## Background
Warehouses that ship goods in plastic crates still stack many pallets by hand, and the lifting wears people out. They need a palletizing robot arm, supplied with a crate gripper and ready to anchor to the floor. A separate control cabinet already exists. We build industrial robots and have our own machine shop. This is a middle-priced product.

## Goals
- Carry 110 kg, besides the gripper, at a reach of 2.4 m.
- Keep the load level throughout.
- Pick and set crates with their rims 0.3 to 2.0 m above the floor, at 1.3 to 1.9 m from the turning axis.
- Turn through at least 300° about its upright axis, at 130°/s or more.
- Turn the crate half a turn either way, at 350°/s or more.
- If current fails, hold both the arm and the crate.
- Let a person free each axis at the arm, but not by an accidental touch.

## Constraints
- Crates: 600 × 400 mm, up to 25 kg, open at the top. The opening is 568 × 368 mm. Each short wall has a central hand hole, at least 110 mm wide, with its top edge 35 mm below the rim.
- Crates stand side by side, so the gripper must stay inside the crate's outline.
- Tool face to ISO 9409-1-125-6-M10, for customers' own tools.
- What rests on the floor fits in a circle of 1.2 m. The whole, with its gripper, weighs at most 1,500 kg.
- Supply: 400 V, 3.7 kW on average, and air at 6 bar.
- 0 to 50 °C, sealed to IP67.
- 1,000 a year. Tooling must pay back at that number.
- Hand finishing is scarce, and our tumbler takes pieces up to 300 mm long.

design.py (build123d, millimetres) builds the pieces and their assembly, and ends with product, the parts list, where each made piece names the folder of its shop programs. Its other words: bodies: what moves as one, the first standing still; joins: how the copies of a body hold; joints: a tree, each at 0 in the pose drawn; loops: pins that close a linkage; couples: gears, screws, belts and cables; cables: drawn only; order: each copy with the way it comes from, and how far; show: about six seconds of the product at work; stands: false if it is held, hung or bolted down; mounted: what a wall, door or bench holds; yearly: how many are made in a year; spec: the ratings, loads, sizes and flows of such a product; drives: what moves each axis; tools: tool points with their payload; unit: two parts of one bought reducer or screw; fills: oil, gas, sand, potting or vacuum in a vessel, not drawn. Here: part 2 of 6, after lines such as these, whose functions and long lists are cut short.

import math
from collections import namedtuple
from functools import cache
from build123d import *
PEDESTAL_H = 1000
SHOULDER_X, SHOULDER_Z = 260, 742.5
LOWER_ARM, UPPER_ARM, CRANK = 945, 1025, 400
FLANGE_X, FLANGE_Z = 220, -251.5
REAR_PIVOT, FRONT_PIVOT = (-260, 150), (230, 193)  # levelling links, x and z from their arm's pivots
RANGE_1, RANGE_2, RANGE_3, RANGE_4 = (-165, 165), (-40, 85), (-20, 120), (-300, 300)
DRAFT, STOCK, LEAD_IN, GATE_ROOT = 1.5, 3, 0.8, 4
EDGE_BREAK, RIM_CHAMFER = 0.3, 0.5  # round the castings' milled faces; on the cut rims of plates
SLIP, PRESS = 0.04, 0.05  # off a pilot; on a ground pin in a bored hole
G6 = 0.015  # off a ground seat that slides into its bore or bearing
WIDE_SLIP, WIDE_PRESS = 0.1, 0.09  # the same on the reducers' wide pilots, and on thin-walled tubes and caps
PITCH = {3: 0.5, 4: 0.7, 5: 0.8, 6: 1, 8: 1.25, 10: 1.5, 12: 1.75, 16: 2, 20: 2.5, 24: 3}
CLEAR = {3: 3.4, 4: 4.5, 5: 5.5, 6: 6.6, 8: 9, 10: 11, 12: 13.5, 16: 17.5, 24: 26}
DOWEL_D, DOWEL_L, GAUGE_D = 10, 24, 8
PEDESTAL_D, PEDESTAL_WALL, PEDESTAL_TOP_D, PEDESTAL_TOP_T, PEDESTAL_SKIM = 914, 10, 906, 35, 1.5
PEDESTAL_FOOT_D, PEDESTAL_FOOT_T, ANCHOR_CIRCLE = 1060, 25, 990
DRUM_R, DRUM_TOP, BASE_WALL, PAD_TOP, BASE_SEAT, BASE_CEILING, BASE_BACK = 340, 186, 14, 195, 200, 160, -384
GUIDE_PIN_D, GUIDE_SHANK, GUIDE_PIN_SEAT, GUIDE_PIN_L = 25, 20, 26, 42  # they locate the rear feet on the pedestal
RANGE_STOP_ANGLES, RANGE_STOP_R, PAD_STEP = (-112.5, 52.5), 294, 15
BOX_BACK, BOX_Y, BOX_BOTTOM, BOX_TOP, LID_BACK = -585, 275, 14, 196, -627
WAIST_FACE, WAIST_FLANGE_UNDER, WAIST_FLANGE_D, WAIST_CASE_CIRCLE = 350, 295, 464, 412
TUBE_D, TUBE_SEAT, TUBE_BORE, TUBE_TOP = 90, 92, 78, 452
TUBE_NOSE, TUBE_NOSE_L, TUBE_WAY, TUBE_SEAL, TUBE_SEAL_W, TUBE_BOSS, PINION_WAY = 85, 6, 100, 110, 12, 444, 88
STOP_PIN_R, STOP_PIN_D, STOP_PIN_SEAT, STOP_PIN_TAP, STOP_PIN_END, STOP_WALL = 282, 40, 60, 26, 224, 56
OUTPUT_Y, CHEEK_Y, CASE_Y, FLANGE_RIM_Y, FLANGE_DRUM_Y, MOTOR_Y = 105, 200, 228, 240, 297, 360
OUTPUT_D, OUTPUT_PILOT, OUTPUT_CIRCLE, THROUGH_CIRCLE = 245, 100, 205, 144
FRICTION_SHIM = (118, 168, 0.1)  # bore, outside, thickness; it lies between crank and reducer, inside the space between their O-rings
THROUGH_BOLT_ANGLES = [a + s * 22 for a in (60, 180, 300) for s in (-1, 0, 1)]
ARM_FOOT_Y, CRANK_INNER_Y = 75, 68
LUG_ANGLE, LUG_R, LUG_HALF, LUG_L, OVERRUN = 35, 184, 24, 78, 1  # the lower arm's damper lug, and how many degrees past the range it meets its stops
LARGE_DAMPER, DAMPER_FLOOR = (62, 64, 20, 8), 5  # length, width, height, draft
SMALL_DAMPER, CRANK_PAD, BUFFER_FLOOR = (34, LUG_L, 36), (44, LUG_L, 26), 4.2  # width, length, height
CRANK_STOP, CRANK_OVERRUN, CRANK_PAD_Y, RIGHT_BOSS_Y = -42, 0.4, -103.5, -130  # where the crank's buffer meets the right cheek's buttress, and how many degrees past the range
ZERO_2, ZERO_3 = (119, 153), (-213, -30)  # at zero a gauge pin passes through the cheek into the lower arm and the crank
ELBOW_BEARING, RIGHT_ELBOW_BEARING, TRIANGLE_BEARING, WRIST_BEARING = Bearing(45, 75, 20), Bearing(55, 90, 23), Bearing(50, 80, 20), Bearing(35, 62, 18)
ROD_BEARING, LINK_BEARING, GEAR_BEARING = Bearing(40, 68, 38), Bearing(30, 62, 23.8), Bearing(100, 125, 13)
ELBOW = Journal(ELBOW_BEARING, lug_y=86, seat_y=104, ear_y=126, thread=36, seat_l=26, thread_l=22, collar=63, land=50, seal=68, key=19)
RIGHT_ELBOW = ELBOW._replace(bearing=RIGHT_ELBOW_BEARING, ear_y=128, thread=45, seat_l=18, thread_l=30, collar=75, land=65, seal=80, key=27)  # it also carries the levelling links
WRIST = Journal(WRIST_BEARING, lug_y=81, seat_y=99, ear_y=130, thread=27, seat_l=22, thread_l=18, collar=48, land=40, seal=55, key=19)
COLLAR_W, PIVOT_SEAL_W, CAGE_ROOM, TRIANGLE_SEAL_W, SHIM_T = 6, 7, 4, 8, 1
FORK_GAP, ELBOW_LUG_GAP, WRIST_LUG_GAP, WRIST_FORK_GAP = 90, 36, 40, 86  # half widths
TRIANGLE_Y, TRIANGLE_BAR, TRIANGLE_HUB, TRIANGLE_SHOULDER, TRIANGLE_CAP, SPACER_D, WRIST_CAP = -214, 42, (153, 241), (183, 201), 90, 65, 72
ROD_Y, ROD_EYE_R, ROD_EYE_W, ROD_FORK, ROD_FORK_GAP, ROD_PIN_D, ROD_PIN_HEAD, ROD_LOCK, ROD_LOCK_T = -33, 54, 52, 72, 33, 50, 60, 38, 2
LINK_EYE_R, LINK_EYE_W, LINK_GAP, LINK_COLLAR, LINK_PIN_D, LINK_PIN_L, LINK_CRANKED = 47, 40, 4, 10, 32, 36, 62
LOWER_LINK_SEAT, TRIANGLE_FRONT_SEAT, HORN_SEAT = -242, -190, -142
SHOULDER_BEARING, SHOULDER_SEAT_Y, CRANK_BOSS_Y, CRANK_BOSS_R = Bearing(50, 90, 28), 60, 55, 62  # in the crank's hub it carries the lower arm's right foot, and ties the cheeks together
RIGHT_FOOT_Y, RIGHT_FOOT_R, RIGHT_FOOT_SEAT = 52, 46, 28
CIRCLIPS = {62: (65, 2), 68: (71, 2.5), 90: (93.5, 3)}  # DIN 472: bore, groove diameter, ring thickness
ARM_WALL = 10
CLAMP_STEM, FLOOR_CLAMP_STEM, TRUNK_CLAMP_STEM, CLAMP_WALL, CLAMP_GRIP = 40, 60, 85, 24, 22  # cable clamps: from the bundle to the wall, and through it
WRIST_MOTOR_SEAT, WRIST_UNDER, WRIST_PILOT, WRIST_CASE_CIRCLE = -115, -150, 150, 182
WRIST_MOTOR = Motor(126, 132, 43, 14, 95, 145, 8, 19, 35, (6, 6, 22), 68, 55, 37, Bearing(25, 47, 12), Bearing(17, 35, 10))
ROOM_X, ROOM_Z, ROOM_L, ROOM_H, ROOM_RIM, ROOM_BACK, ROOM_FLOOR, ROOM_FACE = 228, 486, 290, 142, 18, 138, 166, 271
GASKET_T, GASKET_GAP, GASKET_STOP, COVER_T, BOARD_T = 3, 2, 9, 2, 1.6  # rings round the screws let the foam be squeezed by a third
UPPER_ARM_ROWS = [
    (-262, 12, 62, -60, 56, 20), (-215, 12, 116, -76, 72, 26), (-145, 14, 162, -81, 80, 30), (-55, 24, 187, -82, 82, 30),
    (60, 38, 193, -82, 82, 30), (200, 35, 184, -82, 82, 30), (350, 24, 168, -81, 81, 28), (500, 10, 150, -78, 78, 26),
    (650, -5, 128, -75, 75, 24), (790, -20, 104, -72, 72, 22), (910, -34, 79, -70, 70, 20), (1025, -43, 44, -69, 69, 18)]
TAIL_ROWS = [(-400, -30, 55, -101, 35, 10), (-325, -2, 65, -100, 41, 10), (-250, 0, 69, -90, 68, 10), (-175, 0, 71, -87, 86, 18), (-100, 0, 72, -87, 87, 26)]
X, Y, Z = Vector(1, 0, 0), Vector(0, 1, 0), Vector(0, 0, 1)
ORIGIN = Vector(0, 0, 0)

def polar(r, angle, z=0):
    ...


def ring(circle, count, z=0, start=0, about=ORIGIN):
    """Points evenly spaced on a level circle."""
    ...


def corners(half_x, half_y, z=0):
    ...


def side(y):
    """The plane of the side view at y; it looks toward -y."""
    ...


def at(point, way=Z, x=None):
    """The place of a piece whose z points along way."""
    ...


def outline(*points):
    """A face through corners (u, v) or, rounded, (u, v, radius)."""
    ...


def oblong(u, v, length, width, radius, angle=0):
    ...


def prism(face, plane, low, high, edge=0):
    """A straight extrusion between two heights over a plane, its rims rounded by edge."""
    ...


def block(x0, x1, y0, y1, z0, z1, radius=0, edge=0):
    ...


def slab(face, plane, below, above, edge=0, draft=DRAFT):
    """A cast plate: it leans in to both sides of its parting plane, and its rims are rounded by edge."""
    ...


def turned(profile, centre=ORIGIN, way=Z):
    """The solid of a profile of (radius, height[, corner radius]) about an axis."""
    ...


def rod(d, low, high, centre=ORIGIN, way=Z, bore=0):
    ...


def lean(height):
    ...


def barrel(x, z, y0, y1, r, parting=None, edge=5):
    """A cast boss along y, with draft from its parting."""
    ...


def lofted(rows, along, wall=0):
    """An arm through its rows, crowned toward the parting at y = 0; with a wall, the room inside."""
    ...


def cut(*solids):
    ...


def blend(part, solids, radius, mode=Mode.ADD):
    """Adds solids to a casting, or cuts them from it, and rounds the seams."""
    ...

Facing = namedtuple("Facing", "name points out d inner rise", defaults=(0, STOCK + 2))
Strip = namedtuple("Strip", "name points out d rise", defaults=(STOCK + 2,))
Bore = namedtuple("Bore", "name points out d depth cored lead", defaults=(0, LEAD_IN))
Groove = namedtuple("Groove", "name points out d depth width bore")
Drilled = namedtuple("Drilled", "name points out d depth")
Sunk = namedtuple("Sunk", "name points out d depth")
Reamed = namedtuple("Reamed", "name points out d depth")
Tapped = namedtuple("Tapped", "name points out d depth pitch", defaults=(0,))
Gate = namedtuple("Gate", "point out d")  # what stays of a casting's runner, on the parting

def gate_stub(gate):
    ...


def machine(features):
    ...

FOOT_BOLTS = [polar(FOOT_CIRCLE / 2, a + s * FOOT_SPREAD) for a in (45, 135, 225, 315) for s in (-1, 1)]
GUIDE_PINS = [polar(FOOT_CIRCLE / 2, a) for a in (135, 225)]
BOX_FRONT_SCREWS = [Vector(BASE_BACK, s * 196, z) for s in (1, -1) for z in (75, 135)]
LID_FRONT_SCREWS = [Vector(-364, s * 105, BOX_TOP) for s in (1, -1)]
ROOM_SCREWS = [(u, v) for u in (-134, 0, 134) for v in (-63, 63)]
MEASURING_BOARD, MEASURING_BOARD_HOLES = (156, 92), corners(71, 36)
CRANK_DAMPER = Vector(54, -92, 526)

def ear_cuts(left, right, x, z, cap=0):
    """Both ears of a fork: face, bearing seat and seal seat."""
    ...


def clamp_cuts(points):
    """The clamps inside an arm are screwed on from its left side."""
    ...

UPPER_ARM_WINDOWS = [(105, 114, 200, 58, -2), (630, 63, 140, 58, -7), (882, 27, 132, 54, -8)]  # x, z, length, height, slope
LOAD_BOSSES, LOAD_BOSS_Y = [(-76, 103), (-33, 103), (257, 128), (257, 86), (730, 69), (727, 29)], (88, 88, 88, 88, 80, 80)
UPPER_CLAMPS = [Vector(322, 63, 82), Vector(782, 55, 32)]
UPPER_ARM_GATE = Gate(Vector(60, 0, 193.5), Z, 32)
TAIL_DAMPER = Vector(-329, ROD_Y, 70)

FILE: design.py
CORE_NOSE = [(860, -30), (963, -14, 24), (963, 42, 24), (860, 90)]  # the hollow ends round, so that the walls run into the wrist's lugs without a notch
# Pads inside both side walls back the bosses' threads; the rear and the middle one run on to the elbow's lugs, which feed them as they freeze. Inner face and corners
BOSS_PADS = [(64, [(-94, 10), (-15, 10), (-15, 121, 16), (-94, 121, 16)]),
             (64, [(110, 20), (275, 20), (275, 146, 16), (239, 146, 16), (239, 76, 20), (110, 76, 16)]),
             (56, [(711, 13, 14), (743, 13, 14), (746, 85, 14), (714, 85, 14)])]


def fork_cuts():
    """The fork of the parallel rod: both ears bored in line for the pin and its sleeve."""
    head = Vector(-CRANK, ROD_Y - ROD_FORK, 0)
    return [Facing("fork face", [head], -Y, 104, 20),
            Bore("pin head seat", [head], -Y, ROD_PIN_HEAD + 1, 5, 36, 0),
            Bore("pin bores", [head + Y * 5], -Y, ROD_PIN_D, 2 * ROD_FORK - 2),
            Tapped("lock screw", [head + X * ROD_LOCK], -Y, 8, 16)]


def lug_cuts(left, right, x):
    cuts = []
    for journal, way in ((left, Y), (right, -Y)):
        face = X * x + way * journal.lug_y
        cuts += [Facing("lug face", [face], way, 84),
                 Bore("journal seat", [face], way, journal.bearing.d, journal.seat_l + 1),
                 Tapped("journal thread", [face - way * (journal.seat_l + 1)], way, journal.thread, journal.thread_l + 6, 2)]
    return cuts


@cache
def upper_arm_skin():
    with BuildPart() as part:
        add(lofted(UPPER_ARM_ROWS, X))
        blend(part, [barrel(x, z, -half, half, 15, edge=2) for (x, z), half in zip(LOAD_BOSSES, LOAD_BOSS_Y)], 2.5)
        blend(part, [barrel(p.X, p.Z, 60, p.Y + CLAMP_WALL, 15, parting=60, edge=2) for p in UPPER_CLAMPS], 2.5)
        add(lofted(TAIL_ROWS, X))
        cut(slab(oblong(-182, 40, 108, 36, 16), side(91), 0, 12, 3, draft=10))
        add(barrel(-CRANK, 0, ROD_Y - ROD_FORK - STOCK, ROD_Y + ROD_FORK, 61, parting=0, edge=7))
        add(slab(outline((-125, 22, 12), (-78, 4, 20), (-44, -60, 52), (46, -60, 52), (84, 4, 50), (228, 44, 12), (228, 78, 12), (-125, 78, 12)), side(0), 84.5, 84.5, 7))
        add(barrel(0, 0, -ELBOW.lug_y - STOCK, ELBOW.lug_y + STOCK, 43, edge=2))
        add(slab(outline((-235, 68, 7), (175, 68, 7), (175, 84, 7), (-235, 84, 7)), side(0), 94, 94, 4))  # ledge over the fork's ears
        add(barrel(UPPER_ARM, 0, -WRIST.lug_y - STOCK, WRIST.lug_y + STOCK, 49, edge=7))
        add(slab(oblong(TAIL_DAMPER.X, TAIL_DAMPER.Z - 7, 76, 22, 5), side(0), 8, 74, 2))
    return part.part


@cache
def upper_arm_rooms():
    with BuildPart() as hollow:
        add(lofted(UPPER_ARM_ROWS[1:], X, ARM_WALL))
        cut(block(CORE_NOSE[0][0] + 5, UPPER_ARM + 10, -90, 90, -70, 100) - prism(outline(*CORE_NOSE), side(0), -100, 100), rod(124, -100, 100, way=Y))
        cut(*[prism(outline(*pad), side(0), *span, 3) for y, pad in BOSS_PADS for span in ((y, 100), (-100, -y))])
        cut(*[prism(oblong(p.X - 25, p.Z, 76, 26, 13), side(p.Y), -50, 0) for p in UPPER_CLAMPS])  # each clamp's seat runs back into a pad
    windows = [slab(oblong(x, z, length + 4, height + 4, height / 2, slope), side(0), 125, 125) for x, z, length, height, slope in UPPER_ARM_WINDOWS]
    top_windows = [block(714, 852, -44, 44, 60, 150, 38), block(-222, -128, -42, 42, 88, 210, 38)]
    gaps = [block(-105, 150, -ELBOW_LUG_GAP, ELBOW_LUG_GAP, -90, 80, 24), block(UPPER_ARM - 85, UPPER_ARM + 90, -WRIST_LUG_GAP, WRIST_LUG_GAP, -80, 100, 24)]
    rod_slot = prism(outline((-490, 100), (-372, 100), (-372, 52), (-340, 26, 30), (-334, 12), (-270, -12), (-270, -90), (-490, -90)), side(ROD_Y), -ROD_FORK_GAP, ROD_FORK_GAP - 1)
    tail_pocket = block(-314, -226, -74, 32, -40, 50, 18, 8)
    return [hollow.part, *windows, *top_windows, *gaps, tail_pocket, rod_slot, barrel(-CRANK, 0, -145, 80, 22, parting=0)]


UPPER_ARM_CUTS = [
    *lug_cuts(ELBOW, RIGHT_ELBOW, 0), *lug_cuts(WRIST, WRIST, UPPER_ARM), *fork_cuts(),
    *[Tapped("holes for extra loads", [Vector(x, 0, z) + way * half for (x, z), half in zip(LOAD_BOSSES, LOAD_BOSS_Y)], way, 10, 15) for way in (Y, -Y)],
    Strip("damper seat", (TAIL_DAMPER - Y * 36, TAIL_DAMPER + Y * 36), Z, 80),
    Tapped("damper screw", [TAIL_DAMPER], Z, 8, 18),
    *clamp_cuts(UPPER_CLAMPS),
]


def make_upper_arm():
    with BuildPart() as part:
        add(upper_arm_skin())
        for room in upper_arm_rooms():
            cut(room)
        add(gate_stub(UPPER_ARM_GATE))
        machine(UPPER_ARM_CUTS)
    return part.part


# ================================================================ crank; about the shoulder axis, its pin toward -x
CRANK_HUB_R, CRANK_PARTING = 128, -(OUTPUT_Y + CRANK_INNER_Y) / 2
CRANK_FACE_Y, CRANK_WEB_RISE = OUTPUT_Y - FRICTION_SHIM[2], 23  # rise: from the parting to the outer face of the web's pad
CRANK_PILOT_Y, CRANK_CORED = OUTPUT_Y - 10, SHOULDER_BEARING.outer - 18
CRANK_GROOVE_D, CRANK_CLIP_T = CIRCLIPS[SHOULDER_BEARING.outer]
CRANK_GATE = Gate(Vector(0, CRANK_PARTING, -CRANK_HUB_R - 0.5), -Z, 24)
CRANK_LUG = Rot(0, -CRANK_STOP - RANGE_3[1] - CRANK_OVERRUN, 0)  # its x runs along the face of the buffer
CRANK_HEEL = Rot(0, CRANK_OVERRUN - RANGE_3[0], 0) * Pos(CRANK_DAMPER.X - SHOULDER_X, 0, CRANK_DAMPER.Z + CRANK_PAD[2] - SHOULDER_Z)  # it lands flat on the frame's buffer
CRANK_SEAT = CRANK_LUG * at((LUG_R, CRANK_PAD_Y, CRANK_PAD[2]), -Z, Y) * Rot(0, -DRAFT, 0)


@cache
def crank_skin():
    with BuildPart() as part:
        add(slab(outline((-CRANK, 50, 14), (-CRANK, -52, 14), (-280, -96, 60), (-20, -120, 14), (-20, 112, 14), (-190, 18, 120)), side(CRANK_PARTING), 15, 15, 6))
        add(barrel(0, 0, -OUTPUT_Y - STOCK, -CRANK_INNER_Y, CRANK_HUB_R, parting=CRANK_PARTING))
        blend(part, barrel(0, 0, CRANK_PARTING, -CRANK_BOSS_Y, CRANK_BOSS_R, parting=CRANK_PARTING), 4)
        cut(eye_hole(0, 0, 34, CRANK_CORED + 2, CRANK_PARTING))
        add(barrel(-CRANK, 0, ROD_Y - ROD_FORK - STOCK, ROD_Y + ROD_FORK, 60, parting=CRANK_PARTING, edge=7))
        blend(part, slab(outline((-CRANK, 46, 14), (-CRANK, -48, 14), (-282, -90, 40), (-205, -92, 20), (-232, 22, 20)), side(CRANK_PARTING), 122, 0, 8), 4)
        seat, inner, outer = CRANK_PAD[2] + (CRANK_PAD_Y - CRANK_PARTING) * math.tan(math.radians(DRAFT)), LUG_R - LUG_L / 2, LUG_R + LUG_L / 2
        add(CRANK_LUG * slab(outline((inner, seat, 5), (outer, seat, 5), (outer - 4, seat + 28, 12), (inner, seat + 76, 8)), side(CRANK_PARTING), 6, 39.5, 2))
        add(CRANK_LUG * slab(outline((90, seat + 2, 8), (172, seat + 2, 8), (150, seat + 84, 30), (10, 165, 8), (10, 90, 8)), side(CRANK_PARTING), 13, 16.5, 4))
        blend(part, CRANK_HEEL * slab(outline((-42, 0, 6), (42, 0, 6), (80, 50, 8), (-42, 30, 8)), side(CRANK_PARTING), 18, 29, 2), 2)
        add(slab(outline((-280, 28, 14), (-280, -92, 14), (-60, -113, 14), (-60, 86, 14), (-190, 15, 120)), side(CRANK_PARTING), 0, CRANK_WEB_RISE, 6))  # it thickens the web away from the lower arm
    return part.part


@cache
def crank_rooms():
    slot = outline((-490, 90), (-180, 90), (-180, -60), (-285, -56, 40), (-345, -38, 8), (-400, -90), (-490, -90))
    return [prism(slot, side(ROD_Y), -ROD_FORK_GAP, ROD_FORK_GAP), barrel(-CRANK, 0, -145, 80, 23, parting=CRANK_PARTING)]


CRANK_CUTS = [
    Facing("reducer face", [Y * -CRANK_FACE_Y], -Y, 262, 60),
    Bore("reducer pilot", [Y * -CRANK_FACE_Y], -Y, OUTPUT_PILOT, CRANK_FACE_Y - CRANK_PILOT_Y, CRANK_CORED),
    Bore("bearing seat", [Y * -CRANK_PILOT_Y], -Y, SHOULDER_BEARING.outer, CRANK_PILOT_Y - SHOULDER_SEAT_Y, CRANK_CORED),
    Bore("shoulder", [Y * -SHOULDER_SEAT_Y], -Y, SHOULDER_BEARING.outer - 8, SHOULDER_SEAT_Y - CRANK_BOSS_Y + 1, CRANK_CORED, 0),
    Groove("circlip groove", [Y * -CRANK_PILOT_Y], -Y, CRANK_GROOVE_D, CRANK_PILOT_Y - SHOULDER_SEAT_Y - SHOULDER_BEARING.width, CRANK_CLIP_T + 0.15, SHOULDER_BEARING.outer),
    Tapped("reducer bolts", [Vector(p.X, -CRANK_FACE_Y, p.Y) for p in (polar(THROUGH_CIRCLE / 2, a) for a in THROUGH_BOLT_ANGLES)], -Y, 16, 26),  # blind, since the heads stand in oil
    Reamed("reducer dowel", [Vector(THROUGH_CIRCLE / 2, -CRANK_FACE_Y, 0)], -Y, DOWEL_D, 14),
    Reamed("zero of axis 3", [(ZERO_3[0], CRANK_PARTING - CRANK_WEB_RISE, ZERO_3[1])], -Y, GAUGE_D, 12),
    Tapped("lug damper screw", [CRANK_SEAT.position], Plane(CRANK_SEAT).z_dir, 8, 17),
    *fork_cuts(),
]


def make_crank():
    with BuildPart() as part:
        add(crank_skin())
        cut(*crank_rooms())
        add(gate_stub(CRANK_GATE))
        machine(CRANK_CUTS)
    return part.part


# ================================================================ parallel rod and levelling links; z from eye to eye
ROD_GATE, LINK_GATE = (Gate(Z * (-r - 0.5), -Z, 20) for r in (ROD_EYE_R, LINK_EYE_R))
FLUTE_W, FLUTE_DEPTH, FLUTE_FROM = 20, 4, 118


def eye_cuts(z, way, r, width, bearing, shoulder):
    """An eye that takes its bearing from one side, against a shoulder so far from the other, behind a circlip."""
    face, depth = Z * z + way * (width / 2), width - shoulder
    groove, clip = CIRCLIPS[bearing.outer]
    return [Facing("eye face", [face], way, 2 * r + 4, 30), Facing("eye back", [face - way * width], -way, 2 * r + 4, 30),
            Bore("bearing seat", [face], way, bearing.outer, depth, bearing.outer - 18),
            Bore("shoulder", [face - way * depth], way, bearing.outer - 8, shoulder + 0.5, bearing.outer - 18, 0),
            Groove("circlip groove", [face], way, groove, depth - bearing.width, clip + 0.15, bearing.outer)]


def shank(length, half, flare, cranked=0):
    """The outline of a bar that widens into both eyes."""
    if cranked:
        rear = [(-flare, 0, 12), (-cranked - half, 165, 320), (-cranked - half, length - 165, 320), (-flare, length, 12)]
        front = [(flare, 0, 12), (half - cranked, 175, 280), (half - cranked, length - 175, 280), (flare, length, 12)]
        return outline(*front, *rear[::-1])
    edge = [(flare, 0, 12), (half, 100, 200), (half, length - 100, 200), (flare, length, 12)]
    return outline(*edge, *[(-u, v, r) for u, v, r in edge[::-1]])


@cache
def parallel_rod_casting():
    with BuildPart() as part:
        add(slab(shank(LOWER_ARM, 28, 34), side(0), 12, 12, 7))
        blend(part, slab(oblong(0, LOWER_ARM / 2, 28, LOWER_ARM - 20, 12), side(0), 20, 20, 4), 3)
        half = ROD_EYE_W / 2 + STOCK
        blend(part, [eye(z, half, ROD_EYE_R) for z in (0, LOWER_ARM)], 3)
        cut(*[eye_hole(0, z, half, ROD_BEARING.outer - 16) for z in (0, LOWER_ARM)])
    return part.part


def eye(z, half, r):
    """A round eye with two slight flats for the vise"""
    return barrel(0, z, -half, half, r, edge=2) & slab(oblong(0, z, 2 * r - 4, 3 * r, 1), side(0), 2 * half, 2 * half, draft=1.1)


def eye_hole(x, z, half, d, parting=0):
    """A hole that the mould's own sand forms from both sides."""
    return turned([(0, -half - 1), (d / 2 + lean(half), -half - 1), (d / 2, 0), (d / 2 + lean(half), half + 1), (0, half + 1)], (x, parting, z), Y)


def flute(length, cranked):
    """The outline of the recess between a link's two edge ribs."""
    half = [(-0.7 * cranked, FLUTE_FROM, 6), *[(-cranked, 170, 200)] * bool(cranked)]
    middle = half + [(u, length - v, r) for u, v, r in half[::-1]]
    return outline(*[(u + FLUTE_W / 2, v, r) for u, v, r in middle], *[(u - FLUTE_W / 2, v, r) for u, v, r in middle[::-1]])


@cache
def link_casting(length, cranked):
    with BuildPart() as part:
        add(slab(shank(length, 25, 33, cranked), side(0), 14, 14, 8))
        half = LINK_EYE_W / 2 + STOCK
        blend(part, [eye(z, half, LINK_EYE_R) for z in (0, length)], 3)
        cut(*[eye_hole(0, z, half, LINK_BEARING.outer - 16) for z in (0, length)])
        cut(slab(flute(length, cranked), side(15), 0, FLUTE_DEPTH + 1, 2, draft=20), slab(flute(length, cranked), side(-15), FLUTE_DEPTH + 1, 0, 2, draft=20))
    return part.part


PARALLEL_ROD_CUTS = [c for z in (0, LOWER_ARM) for c in eye_cuts(z, Y, ROD_EYE_R, ROD_EYE_W, ROD_BEARING, (ROD_EYE_W - ROD_BEARING.width) / 2)]
LOWER_LINK_CUTS = [c for z in (0, LOWER_ARM) for c in eye_cuts(z, -Y, LINK_EYE_R, LINK_EYE_W, LINK_BEARING, LINK_COLLAR - LINK_GAP)]
UPPER_LINK_CUTS = [c for z, way in ((0, Y), (UPPER_ARM, -Y)) for c in eye_cuts(z, way, LINK_EYE_R, LINK_EYE_W, LINK_BEARING, LINK_COLLAR - LINK_GAP)]


def make_parallel_rod():
    with BuildPart() as part:
        add(parallel_rod_casting())
        add(gate_stub(ROD_GATE))
        machine(PARALLEL_ROD_CUTS)
    return part.part


def make_lower_link():
    with BuildPart() as part:
        add(link_casting(LOWER_ARM, LINK_CRANKED))
        add(gate_stub(LINK_GATE))
        machine(LOWER_LINK_CUTS)
    return part.part


def make_upper_link():
    with BuildPart() as part:
        add(link_casting(UPPER_ARM, 0))
        add(gate_stub(LINK_GATE))
        machine(UPPER_LINK_CUTS)
    return part.part


# ================================================================ triangle; about the elbow axis
TRIANGLE_HUB_R, TRIANGLE_CORED = 56, 60
TRIANGLE_GATE = Gate(Vector(0, TRIANGLE_Y, -TRIANGLE_HUB_R - 0.5), -Z, 20)
TRIANGLE_HOLD = Drilled("fixture screws", [Vector(x, TRIANGLE_Y + 16, z) for x, z in ((-185, 132), (-60, 35), (10, 174))], Y, 8, 33)
TRIANGLE_REAR = Vector(REAR_PIVOT[0], LOWER_LINK_SEAT, REAR_PIVOT[1])
TRIANGLE_FRONT = Vector(FRONT_PIVOT[0], TRIANGLE_FRONT_SEAT, FRONT_PIVOT[1])


def triangle_edge(out, radius):
    """The triangle of the three pivots, grown by out, with round corners."""
    pivots, points = [Vector(p) for p in ((0, 0), FRONT_PIVOT, REAR_PIVOT)], []
    for k, here in enumerate(pivots):
        a, b = ((here - pivots[k - n]).normalized() for n in (1, 2))
        points.append(here + (a + b) * (out / a.cross(b).length))
    return outline(*[(p.X, p.Y, radius) for p in points])


@cache
def triangle_casting():
    with BuildPart() as part:
        add(slab(triangle_edge(TRIANGLE_BAR / 2, TRIANGLE_BAR / 2), side(TRIANGLE_Y), 16, 16))
        window = triangle_edge(-TRIANGLE_BAR / 2, 12)
        cut(slab(window, side(TRIANGLE_Y), 20, 20, draft=-DRAFT))
        fillet(part.faces().filter_by(Axis.Y).edges(), 8)
        blend(part, barrel(0, 0, -TRIANGLE_HUB[1] - STOCK, -TRIANGLE_HUB[0] + STOCK, TRIANGLE_HUB_R, parting=TRIANGLE_Y), 6)
        blend(part, barrel(*REAR_PIVOT, LOWER_LINK_SEAT - STOCK, -187, 44, parting=TRIANGLE_Y), 4)
        blend(part, barrel(*FRONT_PIVOT, -239, TRIANGLE_FRONT_SEAT + STOCK, 44, parting=TRIANGLE_Y, edge=4), 4)
        cut(eye_hole(0, 0, 70, TRIANGLE_CORED + 2, TRIANGLE_Y))
        for a, b, start, end in (((0, 0), FRONT_PIVOT, 72, 76), ((0, 0), REAR_PIVOT, 84, 104), (REAR_PIVOT, FRONT_PIVOT, 84, 76)):
            run = Vector(b) - Vector(a)
            middle = Vector(a) + run.normalized() * ((run.length + start - end) / 2)
            cut(slab(oblong(middle.X, middle.Y, run.length - start - end, FLUTE_W - 2, 6, math.degrees(math.atan2(run.Y, run.X))), side(TRIANGLE_Y - 17), FLUTE_DEPTH + 1, 0, 2, draft=20))
    return part.part


TRIANGLE_CUTS = [
    Facing("hub, inner face", [Y * -TRIANGLE_HUB[0]], Y, 116, 30),
    Bore("inner bearing seat", [Y * -TRIANGLE_HUB[0]], Y, TRIANGLE_BEARING.outer, TRIANGLE_SHOULDER[0] - TRIANGLE_HUB[0], TRIANGLE_CORED),
    Facing("front pin seat", [TRIANGLE_FRONT], Y, 92),
    Bore("front pin bore", [TRIANGLE_FRONT], Y, LINK_PIN_D, 44),
    Facing("hub, outer face", [Y * -TRIANGLE_HUB[1]], -Y, 116, 30),
    Bore("cap seat", [Y * -TRIANGLE_HUB[1]], -Y, TRIANGLE_CAP, 8, TRIANGLE_CORED),
    Bore("outer bearing seat", [Y * (8 - TRIANGLE_HUB[1])], -Y, TRIANGLE_BEARING.outer, TRIANGLE_HUB[1] - 8 - TRIANGLE_SHOULDER[1], TRIANGLE_CORED),
    Bore("shoulder", [Y * -TRIANGLE_SHOULDER[1]], -Y, TRIANGLE_BEARING.outer - 7, 19, TRIANGLE_CORED, 0),
    Facing("rear pin seat", [TRIANGLE_REAR], -Y, 92),
    Bore("rear pin bore", [TRIANGLE_REAR], -Y, LINK_PIN_D, LINK_PIN_L + 3),
    Sunk("press-out recess", [TRIANGLE_FRONT - Y * 49], -Y, 50, 8),
]


def make_triangle():
    with BuildPart() as part:
        add(triangle_casting())
        add(gate_stub(TRIANGLE_GATE))
        machine([TRIANGLE_HOLD, *TRIANGLE_CUTS])
    return part.part


# ================================================================ wrist housing; about the wrist pivot
WRIST_HORN = Vector(FRONT_PIVOT[0], HORN_SEAT, FRONT_PIVOT[1])
AXIS_4 = X * FLANGE_X
WRIST_PARTING = 100
WRIST_WALL = Vector(66, 0, -98), Vector(121, 0, -143)  # the underside of the wall between the cheeks
WRIST_CLAMP = Tapped("cable clamp", [(WRIST_WALL[0] + WRIST_WALL[1]) / 2], Y.cross(WRIST_WALL[1] - WRIST_WALL[0]).normalized(), 8, 16)


@cache
def wrist_housing_casting():
    with BuildPart() as part:
        add(slab(outline((-28, -34, 10), (118, -149, 16), (262, -149, 10), (262, -120, 10), (196, -116, 40), (116, -24, 80), (22, 42, 10)), side(WRIST_PARTING), 22, 11, 7))
        cut(slab(outline((42, -48, 8), (124, -124, 8), (172, -126, 8), (72, -22, 8)), side(124), 0, 12, 4, draft=10))
        add(slab(outline((-28, -34, 10), (118, -149, 16), (285, -149, 10), (285, -120, 10), (260, -104, 24), (260, 190, 10), (196, 200, 10), (135, 22, 56), (66, 20, 50), (20, 44, 10)), side(-WRIST_PARTING), 11, 22, 7))
        cut(slab(outline((48, -46, 10), (130, -116, 10), (232, -116, 10), (232, 130, 8), (206, 130, 8), (162, -8, 60), (62, -8, 10)), side(-124), 12, 0, 4, draft=10))
        add(turned([(0, WRIST_UNDER - STOCK), (111, WRIST_UNDER - STOCK, 4), (111, WRIST_MOTOR_SEAT - 2, 6), (80, WRIST_MOTOR_SEAT - 2), (79, WRIST_MOTOR_SEAT + STOCK), (0, WRIST_MOTOR_SEAT + STOCK)], AXIS_4))
        add(block(122, 240, -105, 105, -146, -121, 10))
        blend(part, prism(outline((74, -62, 8), (98, -48, 8), (142, -124), (142, -143), *[(p.X, p.Z, 8) for p in WRIST_WALL[::-1]]), side(0), -WRIST_PARTING, WRIST_PARTING), 3)
        blend(part, barrel(0, 0, WRIST_FORK_GAP, WRIST.ear_y + STOCK, 52, parting=WRIST_PARTING), 3)
        add(barrel(0, 0, -WRIST.ear_y - STOCK, -WRIST_FORK_GAP, 52, parting=-WRIST_PARTING))
        add(barrel(*FRONT_PIVOT, HORN_SEAT - STOCK, -87, 45, parting=-WRIST_PARTING))
        cut(rod(64, WRIST_UNDER - 9, WRIST_MOTOR_SEAT + 9, AXIS_4), *[eye_hole(0, 0, 36, WRIST.seal - 10, y) for y in (WRIST_PARTING, -WRIST_PARTING)])
    return part.part


WRIST_HOUSING_CUTS = [
    Facing("reducer face", [AXIS_4 + Z * WRIST_UNDER], -Z, 230, 40),
    Bore("reducer pilot", [AXIS_4 + Z * WRIST_UNDER], -Z, WRIST_PILOT, 8, 62),
    Tapped("reducer screws", ring(WRIST_CASE_CIRCLE, 12, WRIST_UNDER, 0, AXIS_4), -Z, 8, 18),
    Bore("motor pilot", [AXIS_4 + Z * (WRIST_UNDER + 8)], -Z, WRIST_MOTOR.pilot, 31, 62, 0),
    Facing("motor seat", [AXIS_4 + Z * WRIST_MOTOR_SEAT], Z, 162, 60),
    Tapped("motor screws", ring(WRIST_MOTOR.circle, 4, WRIST_MOTOR_SEAT, 45, AXIS_4), Z, WRIST_MOTOR.screw, 19),
    *ear_cuts(WRIST, WRIST, 0, 0, WRIST_CAP),
    Facing("link pin seat", [WRIST_HORN], -Y, 94),
    Bore("link pin bore", [WRIST_HORN], -Y, LINK_PIN_D, LINK_PIN_L + 3),
    WRIST_CLAMP,
]


def make_wrist_housing():
    with BuildPart() as part:
        add(wrist_housing_casting())
        machine(WRIST_HOUSING_CUTS)
    return part.part


# ================================================================ pedestal
SHELL_H = PEDESTAL_H - PEDESTAL_FOOT_T - PEDESTAL_TOP_T + PEDESTAL_SKIM
PEDESTAL_TOP_CUTS = [*[Strip("seat of a foot", (a + (a - b) * 0.1, b + (b - a) * 0.1), Z, 96) for a, b in zip(FOOT_BOLTS[::2], FOOT_BOLTS[1::2])],
                     Tapped("foot bolts", FOOT_BOLTS, Z, 24, PEDESTAL_TOP_T + 6), Reamed("guide pins", GUIDE_PINS, Z, GUIDE_SHANK, PEDESTAL_TOP_T)]
PEDESTAL_HOLD = Drilled("fixture screws", ring(600, 4, PEDESTAL_SKIM), Z, 8, PEDESTAL_TOP_T + 1)
PEDESTAL_FOOT_HOLD = Drilled("fixture screws", ring(864, 4, PEDESTAL_FOOT_T), Z, 8, PEDESTAL_FOOT_T + 1)  # inside the shell


def flat(face, thickness, low=0):
    with BuildPart() as part:
        with BuildSketch(Plane.XY.offset(low)):
            add(face)
        extrude(amount=thickness)
    return part.part


def chamfer_rims(part):
    """Breaks the cut edges of a plate or drum, above and below."""
    chamfer(part.faces().filter_by(Plane.XY).edges(), RIM_CHAMFER)


def pierced(face, *holes):
    """A flat blank with round holes, each kind as (points, diameter)."""
    with BuildSketch() as sketch:
        add(face)
        for points, d in holes:
            with Locations(*[tuple(p)[:2] for p in points]):
                Circle(d / 2, mode=Mode.SUBTRACT)
    return sketch.face()


def disc(d):
    return Face(Wire.make_circle(d / 2))


def pedestal_top_blank():
    return pierced(disc(PEDESTAL_TOP_D), ([ORIGIN], 480))


def pedestal_foot_blank():
    return pierced(disc(PEDESTAL_FOOT_D), ([ORIGIN], 820), (ring(ANCHOR_CIRCLE, 12, 0, 15), 33))


def make_pedestal_top():
    with BuildPart() as part:
        add(flat(pedestal_top_blank(), PEDESTAL_TOP_T, PEDESTAL_SKIM - PEDESTAL_TOP_T))
        chamfer_rims(part)
        machine([PEDESTAL_HOLD, *PEDESTAL_TOP_CUTS])
    return part.part


def make_pedestal_foot():
    with BuildPart() as part:
        add(flat(pedestal_foot_blank(), PEDESTAL_FOOT_T))
        chamfer_rims(part)
        machine([PEDESTAL_FOOT_HOLD])
    return part.part


def make_pedestal_shell():
    with BuildPart() as part:
        with BuildSketch():
            Circle(PEDESTAL_D / 2)
            Circle(PEDESTAL_D / 2 - PEDESTAL_WALL, mode=Mode.SUBTRACT)
        extrude(amount=SHELL_H)
        chamfer_rims(part)
    return part.part


# ================================================================ range stop; x outward from axis 1
# Parked, its nose stands outside the stop pin's path; turned round on its two screws, it cuts axis 1 short.
RANGE_STOP_FOOT, RANGE_STOP_GATE = 13, Gate(Vector(351.5, 0, -STOCK), X, 16)
RANGE_STOP_HOLES = [polar(RANGE_STOP_R, s * PAD_STEP / 2, RANGE_STOP_FOOT) for s in (-1, 1)]
RANGE_STOP_CUTS = [Strip("sole", ((308, -40, 0), (308, 40, 0)), -Z, 100), Drilled("screws", [p - Z * RANGE_STOP_FOOT for p in RANGE_STOP_HOLES], -Z, CLEAR[12], 17),
                   Sunk("screw seats", [p + Z * 3 for p in RANGE_STOP_HOLES], Z, 22, 3)]
RANGE_STOP_EYE = Tapped("lifting eye", [(350, 0, 36)], X, 12, 18)


def range_stop_casting():
    sole = Plane.XY.offset(-STOCK)
    with BuildPart() as part:
        add(slab(oblong(328, 0, 46, 126, 8), sole, 0, 66, 4, draft=2))
        add(slab(oblong(298, 0, 52, 112, 10), sole, 0, RANGE_STOP_FOOT + STOCK + 2, 2, draft=2))
    return part.part


def make_range_stop():
    with BuildPart() as part:
        add(range_stop_casting())
        add(gate_stub(RANGE_STOP_GATE))
        split(bisect_by=Plane.XY.offset(-1))
        machine([*RANGE_STOP_CUTS, RANGE_STOP_EYE])
    return part.part


# ================================================================ connection box
# A fold is the sheet's middle line, seen along its bends; the inside radius is the thickness.
PANEL_T, BOX_T, PANEL_Y, BOX_MIDDLE, BOX_SIDE_H, BOX_HOLE = 4, 2, BOX_Y - 4.5, 105, 180, 8
FLOOR_END, FLOOR_CORNER, SIDE_NOTCH = BASE_BACK - 11, 43, 8  # the floor runs up to the base, between the sides
PANEL_FOLD = [(LID_BACK + 2, BOX_TOP - PANEL_T / 2), (BOX_BACK + PANEL_T / 2, BOX_TOP - PANEL_T / 2), (BOX_BACK + PANEL_T / 2, BOX_BOTTOM + PANEL_T / 2), (FLOOR_END, BOX_BOTTOM + PANEL_T / 2)]
SIDE_FOLD = [(BOX_BACK - BOX_T / 2, 242), (BOX_BACK - BOX_T / 2, BOX_Y - BOX_T / 2), (-436, BOX_Y - BOX_T / 2), (BASE_BACK - BOX_T / 2, 223), (BASE_BACK - BOX_T / 2, 182)]
LID_FOLD = [(-291, BOX_TOP - 12), (-278, BOX_TOP + BOX_T / 2), (278, BOX_TOP + BOX_T / 2), (291, BOX_TOP - 12)]
LID_PLAN = [(LID_BACK, 300), (-440, 300), (-440, 272), (-390, 226), (-384, 135), (-350, 125)]  # one half
BOX_REAR_SCREWS = [Vector(BOX_BACK, s * 254, BOX_MIDDLE + v) for s in (1, -1) for v in (-55, 55)]
LID_REAR_SCREWS = [Vector(-612, s * 242, BOX_TOP) for s in (1, -1)]

POWER_SOCKET, SIGNAL_SOCKETS = Vector(BOX_BACK, -150, BOX_MIDDLE), [Vector(BOX_BACK, y, 85) for y in (-70, 10)]
SIGNAL_SHELLS = (26, 22)  # the robot's signals and the tool's: neither plug fits the other socket
AIR_INLET, EARTH_STUD = Vector(BOX_BACK, -212, 158), Vector(BOX_BACK, -212, 85)
OIL_OUTLET = Vector(BOX_BACK, 150, 50)
POWER_WINDOW, POWER_SCREWS, SIGNAL_SCREWS = (36, 86), corners(16, 52), [corners(d / 2 + 1, d / 2 + 1) for d in SIGNAL_SHELLS]
PANEL_HOLES = [*[([p], d + 1) for p, d in zip(SIGNAL_SOCKETS, SIGNAL_SHELLS)], ([AIR_INLET, OIL_OUTLET], 16.5), ([EARTH_STUD], CLEAR[8])]
CLINCH_HOLE = 8.7
PANEL_CUTS = [Drilled("nuts of the sides", BOX_REAR_SCREWS, -X, CLINCH_HOLE, 5), Drilled("nuts of the lid", LID_REAR_SCREWS, Z, CLINCH_HOLE, 5),
              Tapped("socket screws", [c + Vector(0, p.X, p.Y) for c, screws in [(POWER_SOCKET, POWER_SCREWS), *zip(SIGNAL_SOCKETS, SIGNAL_SCREWS)] for p in screws], -X, 4, 6)]


def folded(fold, t):
    """The section of a bent sheet."""
    spots, faces = [Vector(p) for p in fold], ([], [])
    lefts = [Z.cross(b - a).normalized() for a, b in zip(spots, spots[1:])]
    for k, spot in enumerate(spots):
        before, after = lefts[max(k - 1, 0)], lefts[min(k, len(lefts) - 1)]
        mitre, turn = (before + after) / (1 + before.dot(after)), before.cross(after).Z
        for face, s in zip(faces, (1, -1)):
            p = spot + mitre * (s * t / 2)
            face.append((p.X, p.Y, t if s * turn > 0 else 2 * t) if abs(turn) > 1e-9 else (p.X, p.Y))
    return outline(*faces[0], *faces[1][::-1])


def make_connector_panel():
    with BuildPart() as part:
        add(prism(folded(PANEL_FOLD, PANEL_T), side(0), -PANEL_Y, PANEL_Y))
        cut(prism(oblong(POWER_SOCKET.Y, POWER_SOCKET.Z, *POWER_WINDOW, 3), Plane.YZ, BOX_BACK - 1, BOX_BACK + 5))
        cut(*[rod(d, -1, 5, p, X) for points, d in PANEL_HOLES for p in points])
        cut(*[flat(outline((FLOOR_END, s * PANEL_Y), (FLOOR_END - FLOOR_CORNER, s * PANEL_Y), (FLOOR_END, s * (PANEL_Y - FLOOR_CORNER))), PANEL_T, BOX_BOTTOM) for s in (1, -1)])
        machine(PANEL_CUTS)
    return part.part


def make_box_side():
    with BuildPart() as part:
        add(prism(folded(SIDE_FOLD, BOX_T), Plane.XY, -BOX_SIDE_H / 2, BOX_SIDE_H / 2))
        cut(*[block(BOX_BACK - SIDE_NOTCH, BOX_BACK + SIDE_NOTCH, 0, BOX_Y, z, z + SIDE_NOTCH) for z in (-BOX_SIDE_H / 2, BOX_SIDE_H / 2 - SIDE_NOTCH)])
        cut(*[rod(BOX_HOLE, -4, 4, p - Z * BOX_MIDDLE, X) for p in BOX_REAR_SCREWS + BOX_FRONT_SCREWS if p.Y > 0])
    return part.part


def make_box_lid():
    with BuildPart() as part:
        add(prism(folded(LID_FOLD, BOX_T), Plane.YZ, LID_BACK, -340))
        add(prism(outline(*LID_PLAN, *[(x, -y) for x, y in LID_PLAN[::-1]]), Plane.XY, 170, 210), mode=Mode.INTERSECT)
        cut(*[rod(BOX_HOLE, -1, 4, p) for p in LID_REAR_SCREWS + LID_FRONT_SCREWS])
    return part.part


# ================================================================ board room; x forward, y down, z out of the cover's inner face
GUARD_AT, GUARD_L, GUARD_W, GUARD_H, GUARD_WALL = Vector(30, 28, 0), 124, 42, 20, 2.5
BUTTONS, GUARD_SCREWS = [X * u for u in (-30, -10, 10, 30)], [X * u for u in (-50, 50)]
BUTTON_BOARD, BUTTON_BOARD_AT, SPACER_L = (114, 46), Vector(0, -6, 0), 12
BATTERY_AT, BATTERY_SCREWS = Vector(-60, -28, 0), [X * u for u in (-40, 40)]
VENT_AT, VENT_FLANGE, VENT_SCREWS = Vector(104, -24, 0), 3, [Y * v for v in (-22, 22)]


def board_cover_blank():
    studs = [GUARD_AT + p for p in GUARD_SCREWS] + [BATTERY_AT + p for p in BATTERY_SCREWS] + [VENT_AT + p for p in VENT_SCREWS]
    return pierced(oblong(0, 0, ROOM_L, ROOM_H, 12), (ROOM_SCREWS, CLEAR[6]), (studs, CLEAR[3]), ([VENT_AT, *[GUARD_AT + p for p in BUTTONS]], 12.3))


def cover_gasket_blank():
    with BuildSketch() as sketch:
        add(pierced(oblong(0, 0, ROOM_L, ROOM_H, 12), (ROOM_SCREWS, GASKET_STOP)))
        RectangleRounded(ROOM_L - 2 * ROOM_RIM, ROOM_H - 2 * ROOM_RIM, 14, mode=Mode.SUBTRACT)
    return sketch.face()


def make_board_cover():
    return flat(board_cover_blank(), COVER_T)


def make_cover_gasket():
    return flat(cover_gasket_blank(), GASKET_T)


def guard_outside():
    return slab(oblong(0, 0, GUARD_L, GUARD_W, 14), Plane.XY.offset(GUARD_H), GUARD_H, 0, 1.5)


def guard_inside():
    with BuildPart() as part:
        add(slab(oblong(0, 0, GUARD_L - 2 * GUARD_WALL, GUARD_W - 2 * GUARD_WALL, 14 - GUARD_WALL), Plane.XY.offset(GUARD_H), GUARD_H - GUARD_WALL, 0, 1.2))
        add([slab(oblong(0, 0, 80, 20, 9), Plane.XY.offset(5), 5, 0), *[rod(CLEAR[3], 0, 5, p) for p in GUARD_SCREWS]])
    return part.part


def make_button_guard():
    with BuildPart() as part:
        add(guard_outside())
        cut(guard_inside())
    return part.part


def measuring_board_blank():
    return pierced(oblong(0, 0, *MEASURING_BOARD, 3), (MEASURING_BOARD_HOLES, 3.2))


def brake_release_board_blank():
    return pierced(oblong(BUTTON_BOARD_AT.X, BUTTON_BOARD_AT.Y, *BUTTON_BOARD, 3), (GUARD_SCREWS, 3.2))


def make_measuring_board():
    return flat(measuring_board_blank(), BOARD_T)


def make_brake_release_board():
    return flat(brake_release_board_blank(), BOARD_T)


# ================================================================ dampers
def damper_outside(size):
    return slab(oblong(0, 0, *size[:2], 7), Plane.XY, 0, size[2], 3, draft=size[3])


def damper(size):
    with BuildPart() as part:
        add(damper_outside(size))
        cut(turned([(0, 0), (5.1, 0), (5.3, DAMPER_FLOOR), (8.5, DAMPER_FLOOR), (9.2, size[2]), (0, size[2])]))
    return part.part


def make_large_damper():
    return damper(LARGE_DAMPER)


def buffer_cuts(height):
    return [Sunk("screw seat", [Z * height], Z, 17, height - BUFFER_FLOOR), Drilled("sleeve", [Z * BUFFER_FLOOR], Z, 10.2, BUFFER_FLOOR + 0.5)]


def buffer(width, length, height):
    with BuildPart() as part:
        with BuildSketch(Plane.XZ):
            add(oblong(0, height / 2, width, height, 2))
        extrude(amount=length / 2, both=True)
        machine(buffer_cuts(height))
    return part.part


def make_small_damper():
    return buffer(*SMALL_DAMPER)


def make_crank_damper():
    return buffer(*CRANK_PAD)


# ================================================================ turned pieces
def stepped(start, *lands, chamfer=1):
    """The outside of a shaft as (radius, z): lands are (diameter, where it ends); ends and steps are chamfered."""
    points, z = [], start
    sizes = [0, *[d for d, _ in lands], 0]
    for k, (d, end) in enumerate(lands):
        first, last = (step if step < chamfer + 0.9 else chamfer for step in (max(d - other, 0) / 2 for other in (sizes[k], sizes[k + 2])))
        points += [(d / 2 - first, z), (d / 2, z + chamfer * bool(first)), (d / 2, end - chamfer * bool(last)), (d / 2 - last, end)]
        z = end
    return [p for k, p in enumerate(points) if k == 0 or math.dist(p, points[k - 1]) > 1e-6]


def lathed(outside, inside=None, features=()):
    """A turned piece from its outside and its bore, both with z rising."""
    with BuildPart() as part:
        with BuildSketch(Plane.XZ):
            add(outline(*outside, *(inside or [(0, outside[0][1]), (0, outside[-1][1])])[::-1]))
        revolve(axis=Axis.Z)
        machine(features)
    return part.part


LOCK_NUTS = {35: (52, 8, 1.5), 45: (65, 10, 1.5), 50: (70, 11, 1.5), 55: (75, 11, 2)}  # DIN 981 KM 7, 9, 10, 11: outside, width, pitch
TAB_WASHERS = {35: (57, 1.25, 6), 45: (69, 1.25, 6), 50: (74, 1.25, 6), 55: (81, 1.5, 8)}  # DIN 5406 MB 7, 9, 10, 11: outside, thickness, tab
RELIEF, NUT_RELIEF, TAB_SLOT, RUN_OUT, KEY_PLAY = 4, 3, 2.5, 6, 0.2
# The journals are tightened by ISO 2936 hexagon keys: the wrist's to 250 N m, the left elbow's to 650, the right one's to 1500.
# That is 190 kN, which keeps its collar shut up to 2800 N m; links and bearing bend it with 2200 at most, in a brake stop with 110 kg.
# Each cone is clamped on a shim against its journal's shoulder: the left shim sets the side position, the right one the preload.


def nut_thread(d, cone_end):
    _, width, pitch = LOCK_NUTS[d]
    return d, pitch, cone_end - 1 + NUT_RELIEF, cone_end + width + 2


def journal_threads(j, long=False):
    """(diameter, pitch, from, to) along the journal; z is the distance from the arm's middle plane."""
    threads = [(j.thread, 2, j.lug_y - j.seat_l - 1 - j.thread_l, j.lug_y - j.seat_l - RELIEF), nut_thread(j.bearing.d, j.seat_y + j.bearing.width)]
    return threads + [nut_thread(TRIANGLE_BEARING.d, TRIANGLE_SHOULDER[1] + TRIANGLE_BEARING.width)] * long


def journal_outside(j, long=False):
    """Thread and seat in the lug, collar, seal land, then for each bearing a sliding seat, a relief and its nut's thread. A slim cone leads down to the triangle's seat."""
    (d, _, tip, root), *nuts = journal_threads(j, long)
    lands = [(d, root), (d - 3, root + RELIEF), (j.bearing.d - G6, j.lug_y), (j.collar, j.lug_y + COLLAR_W), (j.land, j.seat_y - SHIM_T)]
    for d, _, start, end in nuts:
        lands += [(d - G6, start - NUT_RELIEF), (d - 2.5, start), (d, end)]
    step = ((TRIANGLE_BEARING.d - G6) / 2, nuts[0][3])
    return [(r, z + RUN_OUT * ((r, z) == step)) for r, z in stepped(tip, *lands)]


def socket_pilot(j, long=False):
    return Drilled("hexagon socket", [Z * journal_threads(j, long)[-1][3]], Z, j.key + 0.5, j.key + 4)


def tab_slots(j, long=False):
    return [Strip("slot for the tab washer", [(d / 2 - TAB_SLOT, 0, z) for z in (start - NUT_RELIEF, end + RUN_OUT)], X, TAB_WASHERS[d][2] + 1, TAB_SLOT + 2) for d, _, start, end in journal_threads(j, long)[1:]]


def pivot_journal(j, long=False):
    pilot = socket_pilot(j, long)
    with BuildPart() as part:
        add(lathed(journal_outside(j, long), features=[pilot, *tab_slots(j, long)]))
        cut(hexagon(j.key + KEY_PLAY, pilot.points[0].Z - j.key, pilot.points[0].Z))
    return part.part


def make_left_elbow_journal():
    return pivot_journal(ELBOW)


def make_right_elbow_journal():
    return pivot_journal(RIGHT_ELBOW, True)


def make_wrist_journal():
    return pivot_journal(WRIST)


def ear_spigot(j):
    """What a cap or holder presses into the mouth of an ear's bearing seat."""
    r = (j.bearing.outer + WIDE_PRESS) / 2
    return [(r - LEAD_IN, j.ear_y - SPIGOT_L), (r, j.ear_y - SPIGOT_L + 1), (r, j.ear_y)]


ELBOW_NUT_FACE = RIGHT_ELBOW.seat_y + RIGHT_ELBOW_BEARING.width + TAB_WASHERS[RIGHT_ELBOW_BEARING.d][1] + LOCK_NUTS[RIGHT_ELBOW_BEARING.d][1]
SPACER_END, SPACER_BORE = TRIANGLE_SHOULDER[0] - TRIANGLE_BEARING.width, TRIANGLE_BEARING.d + 0.1
HOLDER_FLOOR, HOLDER_END, SPIGOT_L = TRIANGLE_HUB[0] - 3, TRIANGLE_HUB[0] - 1.5, 5.5
ELBOW_SPACER = (stepped(ELBOW_NUT_FACE, (SPACER_D, SPACER_END)),
                [(28, ELBOW_NUT_FACE), (SPACER_BORE / 2, ELBOW_NUT_FACE + RUN_OUT + 3), (SPACER_BORE / 2, SPACER_END)])
SEAL_HOLDER = ([*ear_spigot(RIGHT_ELBOW), (52, RIGHT_ELBOW.ear_y), (52, 141), (50, 143), (46, 143), (46, HOLDER_END - 1), (45, HOLDER_END)],
               [(42, RIGHT_ELBOW.ear_y - SPIGOT_L), (42, 139), (RIGHT_ELBOW.seal / 2, HOLDER_FLOOR - TRIANGLE_SEAL_W), (RIGHT_ELBOW.seal / 2, HOLDER_FLOOR), (34.5, HOLDER_FLOOR), (34.5, HOLDER_END)])
ELBOW_CAP = ([*ear_spigot(ELBOW), (45, ELBOW.ear_y), (45, 142, 4), (33, 142), (33, 153, 5), (14, 161, 30), (4, 161)], [(35.2, ELBOW.ear_y - SPIGOT_L), (35.2, 138), (0, 138), (0, 161)])


def make_elbow_seal_holder():
    return lathed(*SEAL_HOLDER)


def make_elbow_spacer():
    return lathed(*ELBOW_SPACER)


def make_elbow_cap():
    return lathed(*ELBOW_CAP)


# Pin of the lower arm's right foot; z is the distance from the arm's middle plane. Its screw, set to 250 N m, clamps bearing and spacer against the foot
SHOULDER_PIN_TIP, SHOULDER_PIN_NECK, SHOULDER_PIN_END = RIGHT_FOOT_Y - RIGHT_FOOT_SEAT + 1, SHOULDER_SEAT_Y + SHOULDER_BEARING.width, 95
SHOULDER_PIN_HEAD, SHOULDER_PIN_SINK, SHOULDER_PIN_FLOOR = 60, 26, 72
SHOULDER_PIN = (stepped(SHOULDER_PIN_TIP, (SHOULDER_BEARING.d - G6, SHOULDER_PIN_NECK), (SHOULDER_PIN_HEAD, SHOULDER_PIN_END)),
                [(CLEAR[16] / 2, SHOULDER_PIN_TIP), (CLEAR[16] / 2, SHOULDER_PIN_FLOOR), (SHOULDER_PIN_SINK / 2, SHOULDER_PIN_FLOOR), (SHOULDER_PIN_SINK / 2, SHOULDER_PIN_END)])
SHOULDER_SPACER = (stepped(RIGHT_FOOT_Y, (SHOULDER_PIN_HEAD, SHOULDER_SEAT_Y), chamfer=EDGE_BREAK), [((SHOULDER_BEARING.d + WIDE_SLIP) / 2, z) for z in (RIGHT_FOOT_Y, SHOULDER_SEAT_Y)])


def make_shoulder_pin():
    return lathed(*SHOULDER_PIN)


def make_shoulder_spacer():
    return lathed(*SHOULDER_SPACER)


# Pins of the parallel rod; z from the fork's right face. They slide in; the sleeve clamps the bearing against the pin's shoulder, and a washer in the head's notch locks the pin.
ROD_SEAT = ROD_FORK - ROD_BEARING.width / 2, ROD_FORK + ROD_BEARING.width / 2
ROD_PIN_END, SLEEVE_FLOOR = 124, 131
ROD_PIN = stepped(-ROD_LOCK_T, (ROD_PIN_HEAD, 5), (ROD_PIN_D - G6, ROD_SEAT[0]), (ROD_BEARING.d - G6, ROD_PIN_END))
ROD_PIN_CUTS = [Tapped("sleeve screw", [Z * ROD_PIN_END], Z, 12, 27), Facing("notch for the lock washer", [X * ROD_LOCK], -Z, 25, rise=ROD_LOCK_T + 2)]
ROD_SLEEVE = (stepped(ROD_SEAT[1], (ROD_PIN_D - SLIP, 2 * ROD_FORK - 1)),
              [(20.8, ROD_SEAT[1]), (20, ROD_SEAT[1] + 0.8), (20, ROD_PIN_END + 1), (CLEAR[12] / 2, ROD_PIN_END + 1), (CLEAR[12] / 2, SLEEVE_FLOOR), (18, SLEEVE_FLOOR), (18, 2 * ROD_FORK - 1)])


def make_rod_pin():
    return lathed(ROD_PIN, features=ROD_PIN_CUTS)


def make_rod_sleeve():
    return lathed(*ROD_SLEEVE)


# Pins of the levelling links; z from the boss's face. The cover clamps the bearing against the pin's collar.
LINK_BEARING_END, LINK_PIN_END, LINK_COVER_FACE = LINK_COLLAR + LINK_BEARING.width, 30, LINK_GAP + LINK_EYE_W + 5
LINK_PIN = stepped(-LINK_PIN_L, (LINK_PIN_D + PRESS, 0), (40, LINK_COLLAR), (LINK_BEARING.d - G6, LINK_PIN_END))
LINK_PIN_CUTS = [Tapped("cover screw", [Z * LINK_PIN_END], Z, 10, 25)]
LINK_COVER = (stepped(LINK_PIN_END + 1, (LINK_BEARING.d - 0.1, LINK_BEARING_END), (38, LINK_COVER_FACE - 4), (80, LINK_COVER_FACE), chamfer=0.8),
              [(CLEAR[10] / 2, LINK_PIN_END + 1), (CLEAR[10] / 2, LINK_COVER_FACE - 5.7), (11.2, LINK_COVER_FACE)])  # countersink for ISO 10642 M10


def make_link_pin():
    return lathed(LINK_PIN, features=LINK_PIN_CUTS)


def make_link_cover():
    return lathed(*LINK_COVER)


# The stop pin is drawn against the floor of its seat. It is of tough, tempered bar (750 MPa) and folds at 8 kN m and 90 kN, before a range stop's screws (123 kN) give way.
# It takes the 5.1 kJ of a run-away with 110 kg at full speed and reach in 37 degrees, and is then renewed; it would clear the stop at 54 degrees, after 7.5 kJ.
STOP_PIN_SHOULDER = WAIST_FACE + STOP_PIN_SEAT
STOP_PIN_THREAD = (16, PITCH[16], STOP_PIN_SHOULDER + RELIEF, STOP_PIN_SHOULDER + STOP_PIN_TAP - 3)
STOP_PIN = stepped(STOP_PIN_END, (STOP_PIN_D - SLIP, STOP_PIN_SHOULDER), (13, STOP_PIN_THREAD[2]), (16, STOP_PIN_THREAD[3]))
STOP_PIN_CUTS = [Drilled("tommy bar", [(STOP_PIN_D / 2, 0, 275)], X, 8, STOP_PIN_D + 1)]
TUBE_FOOT = BASE_CEILING - 6
CABLE_TUBE = ([*stepped(TUBE_FOOT, (99, BASE_CEILING), (TUBE_SEAT + WIDE_PRESS, BASE_SEAT - 8), (TUBE_D, TUBE_TOP))[:-2], (TUBE_D / 2, TUBE_TOP - TUBE_NOSE_L), (TUBE_NOSE / 2, TUBE_TOP)],
              [(TUBE_BORE / 2 + 1, TUBE_FOOT), (TUBE_BORE / 2, TUBE_FOOT + 1), (TUBE_BORE / 2, TUBE_TOP - 1), (TUBE_BORE / 2 + 1, TUBE_TOP)])  # its nose leads the seal on, to ISO 6194


def make_stop_pin():
    return lathed(STOP_PIN, features=STOP_PIN_CUTS)


def make_cable_tube():
    return lathed(*CABLE_TUBE)
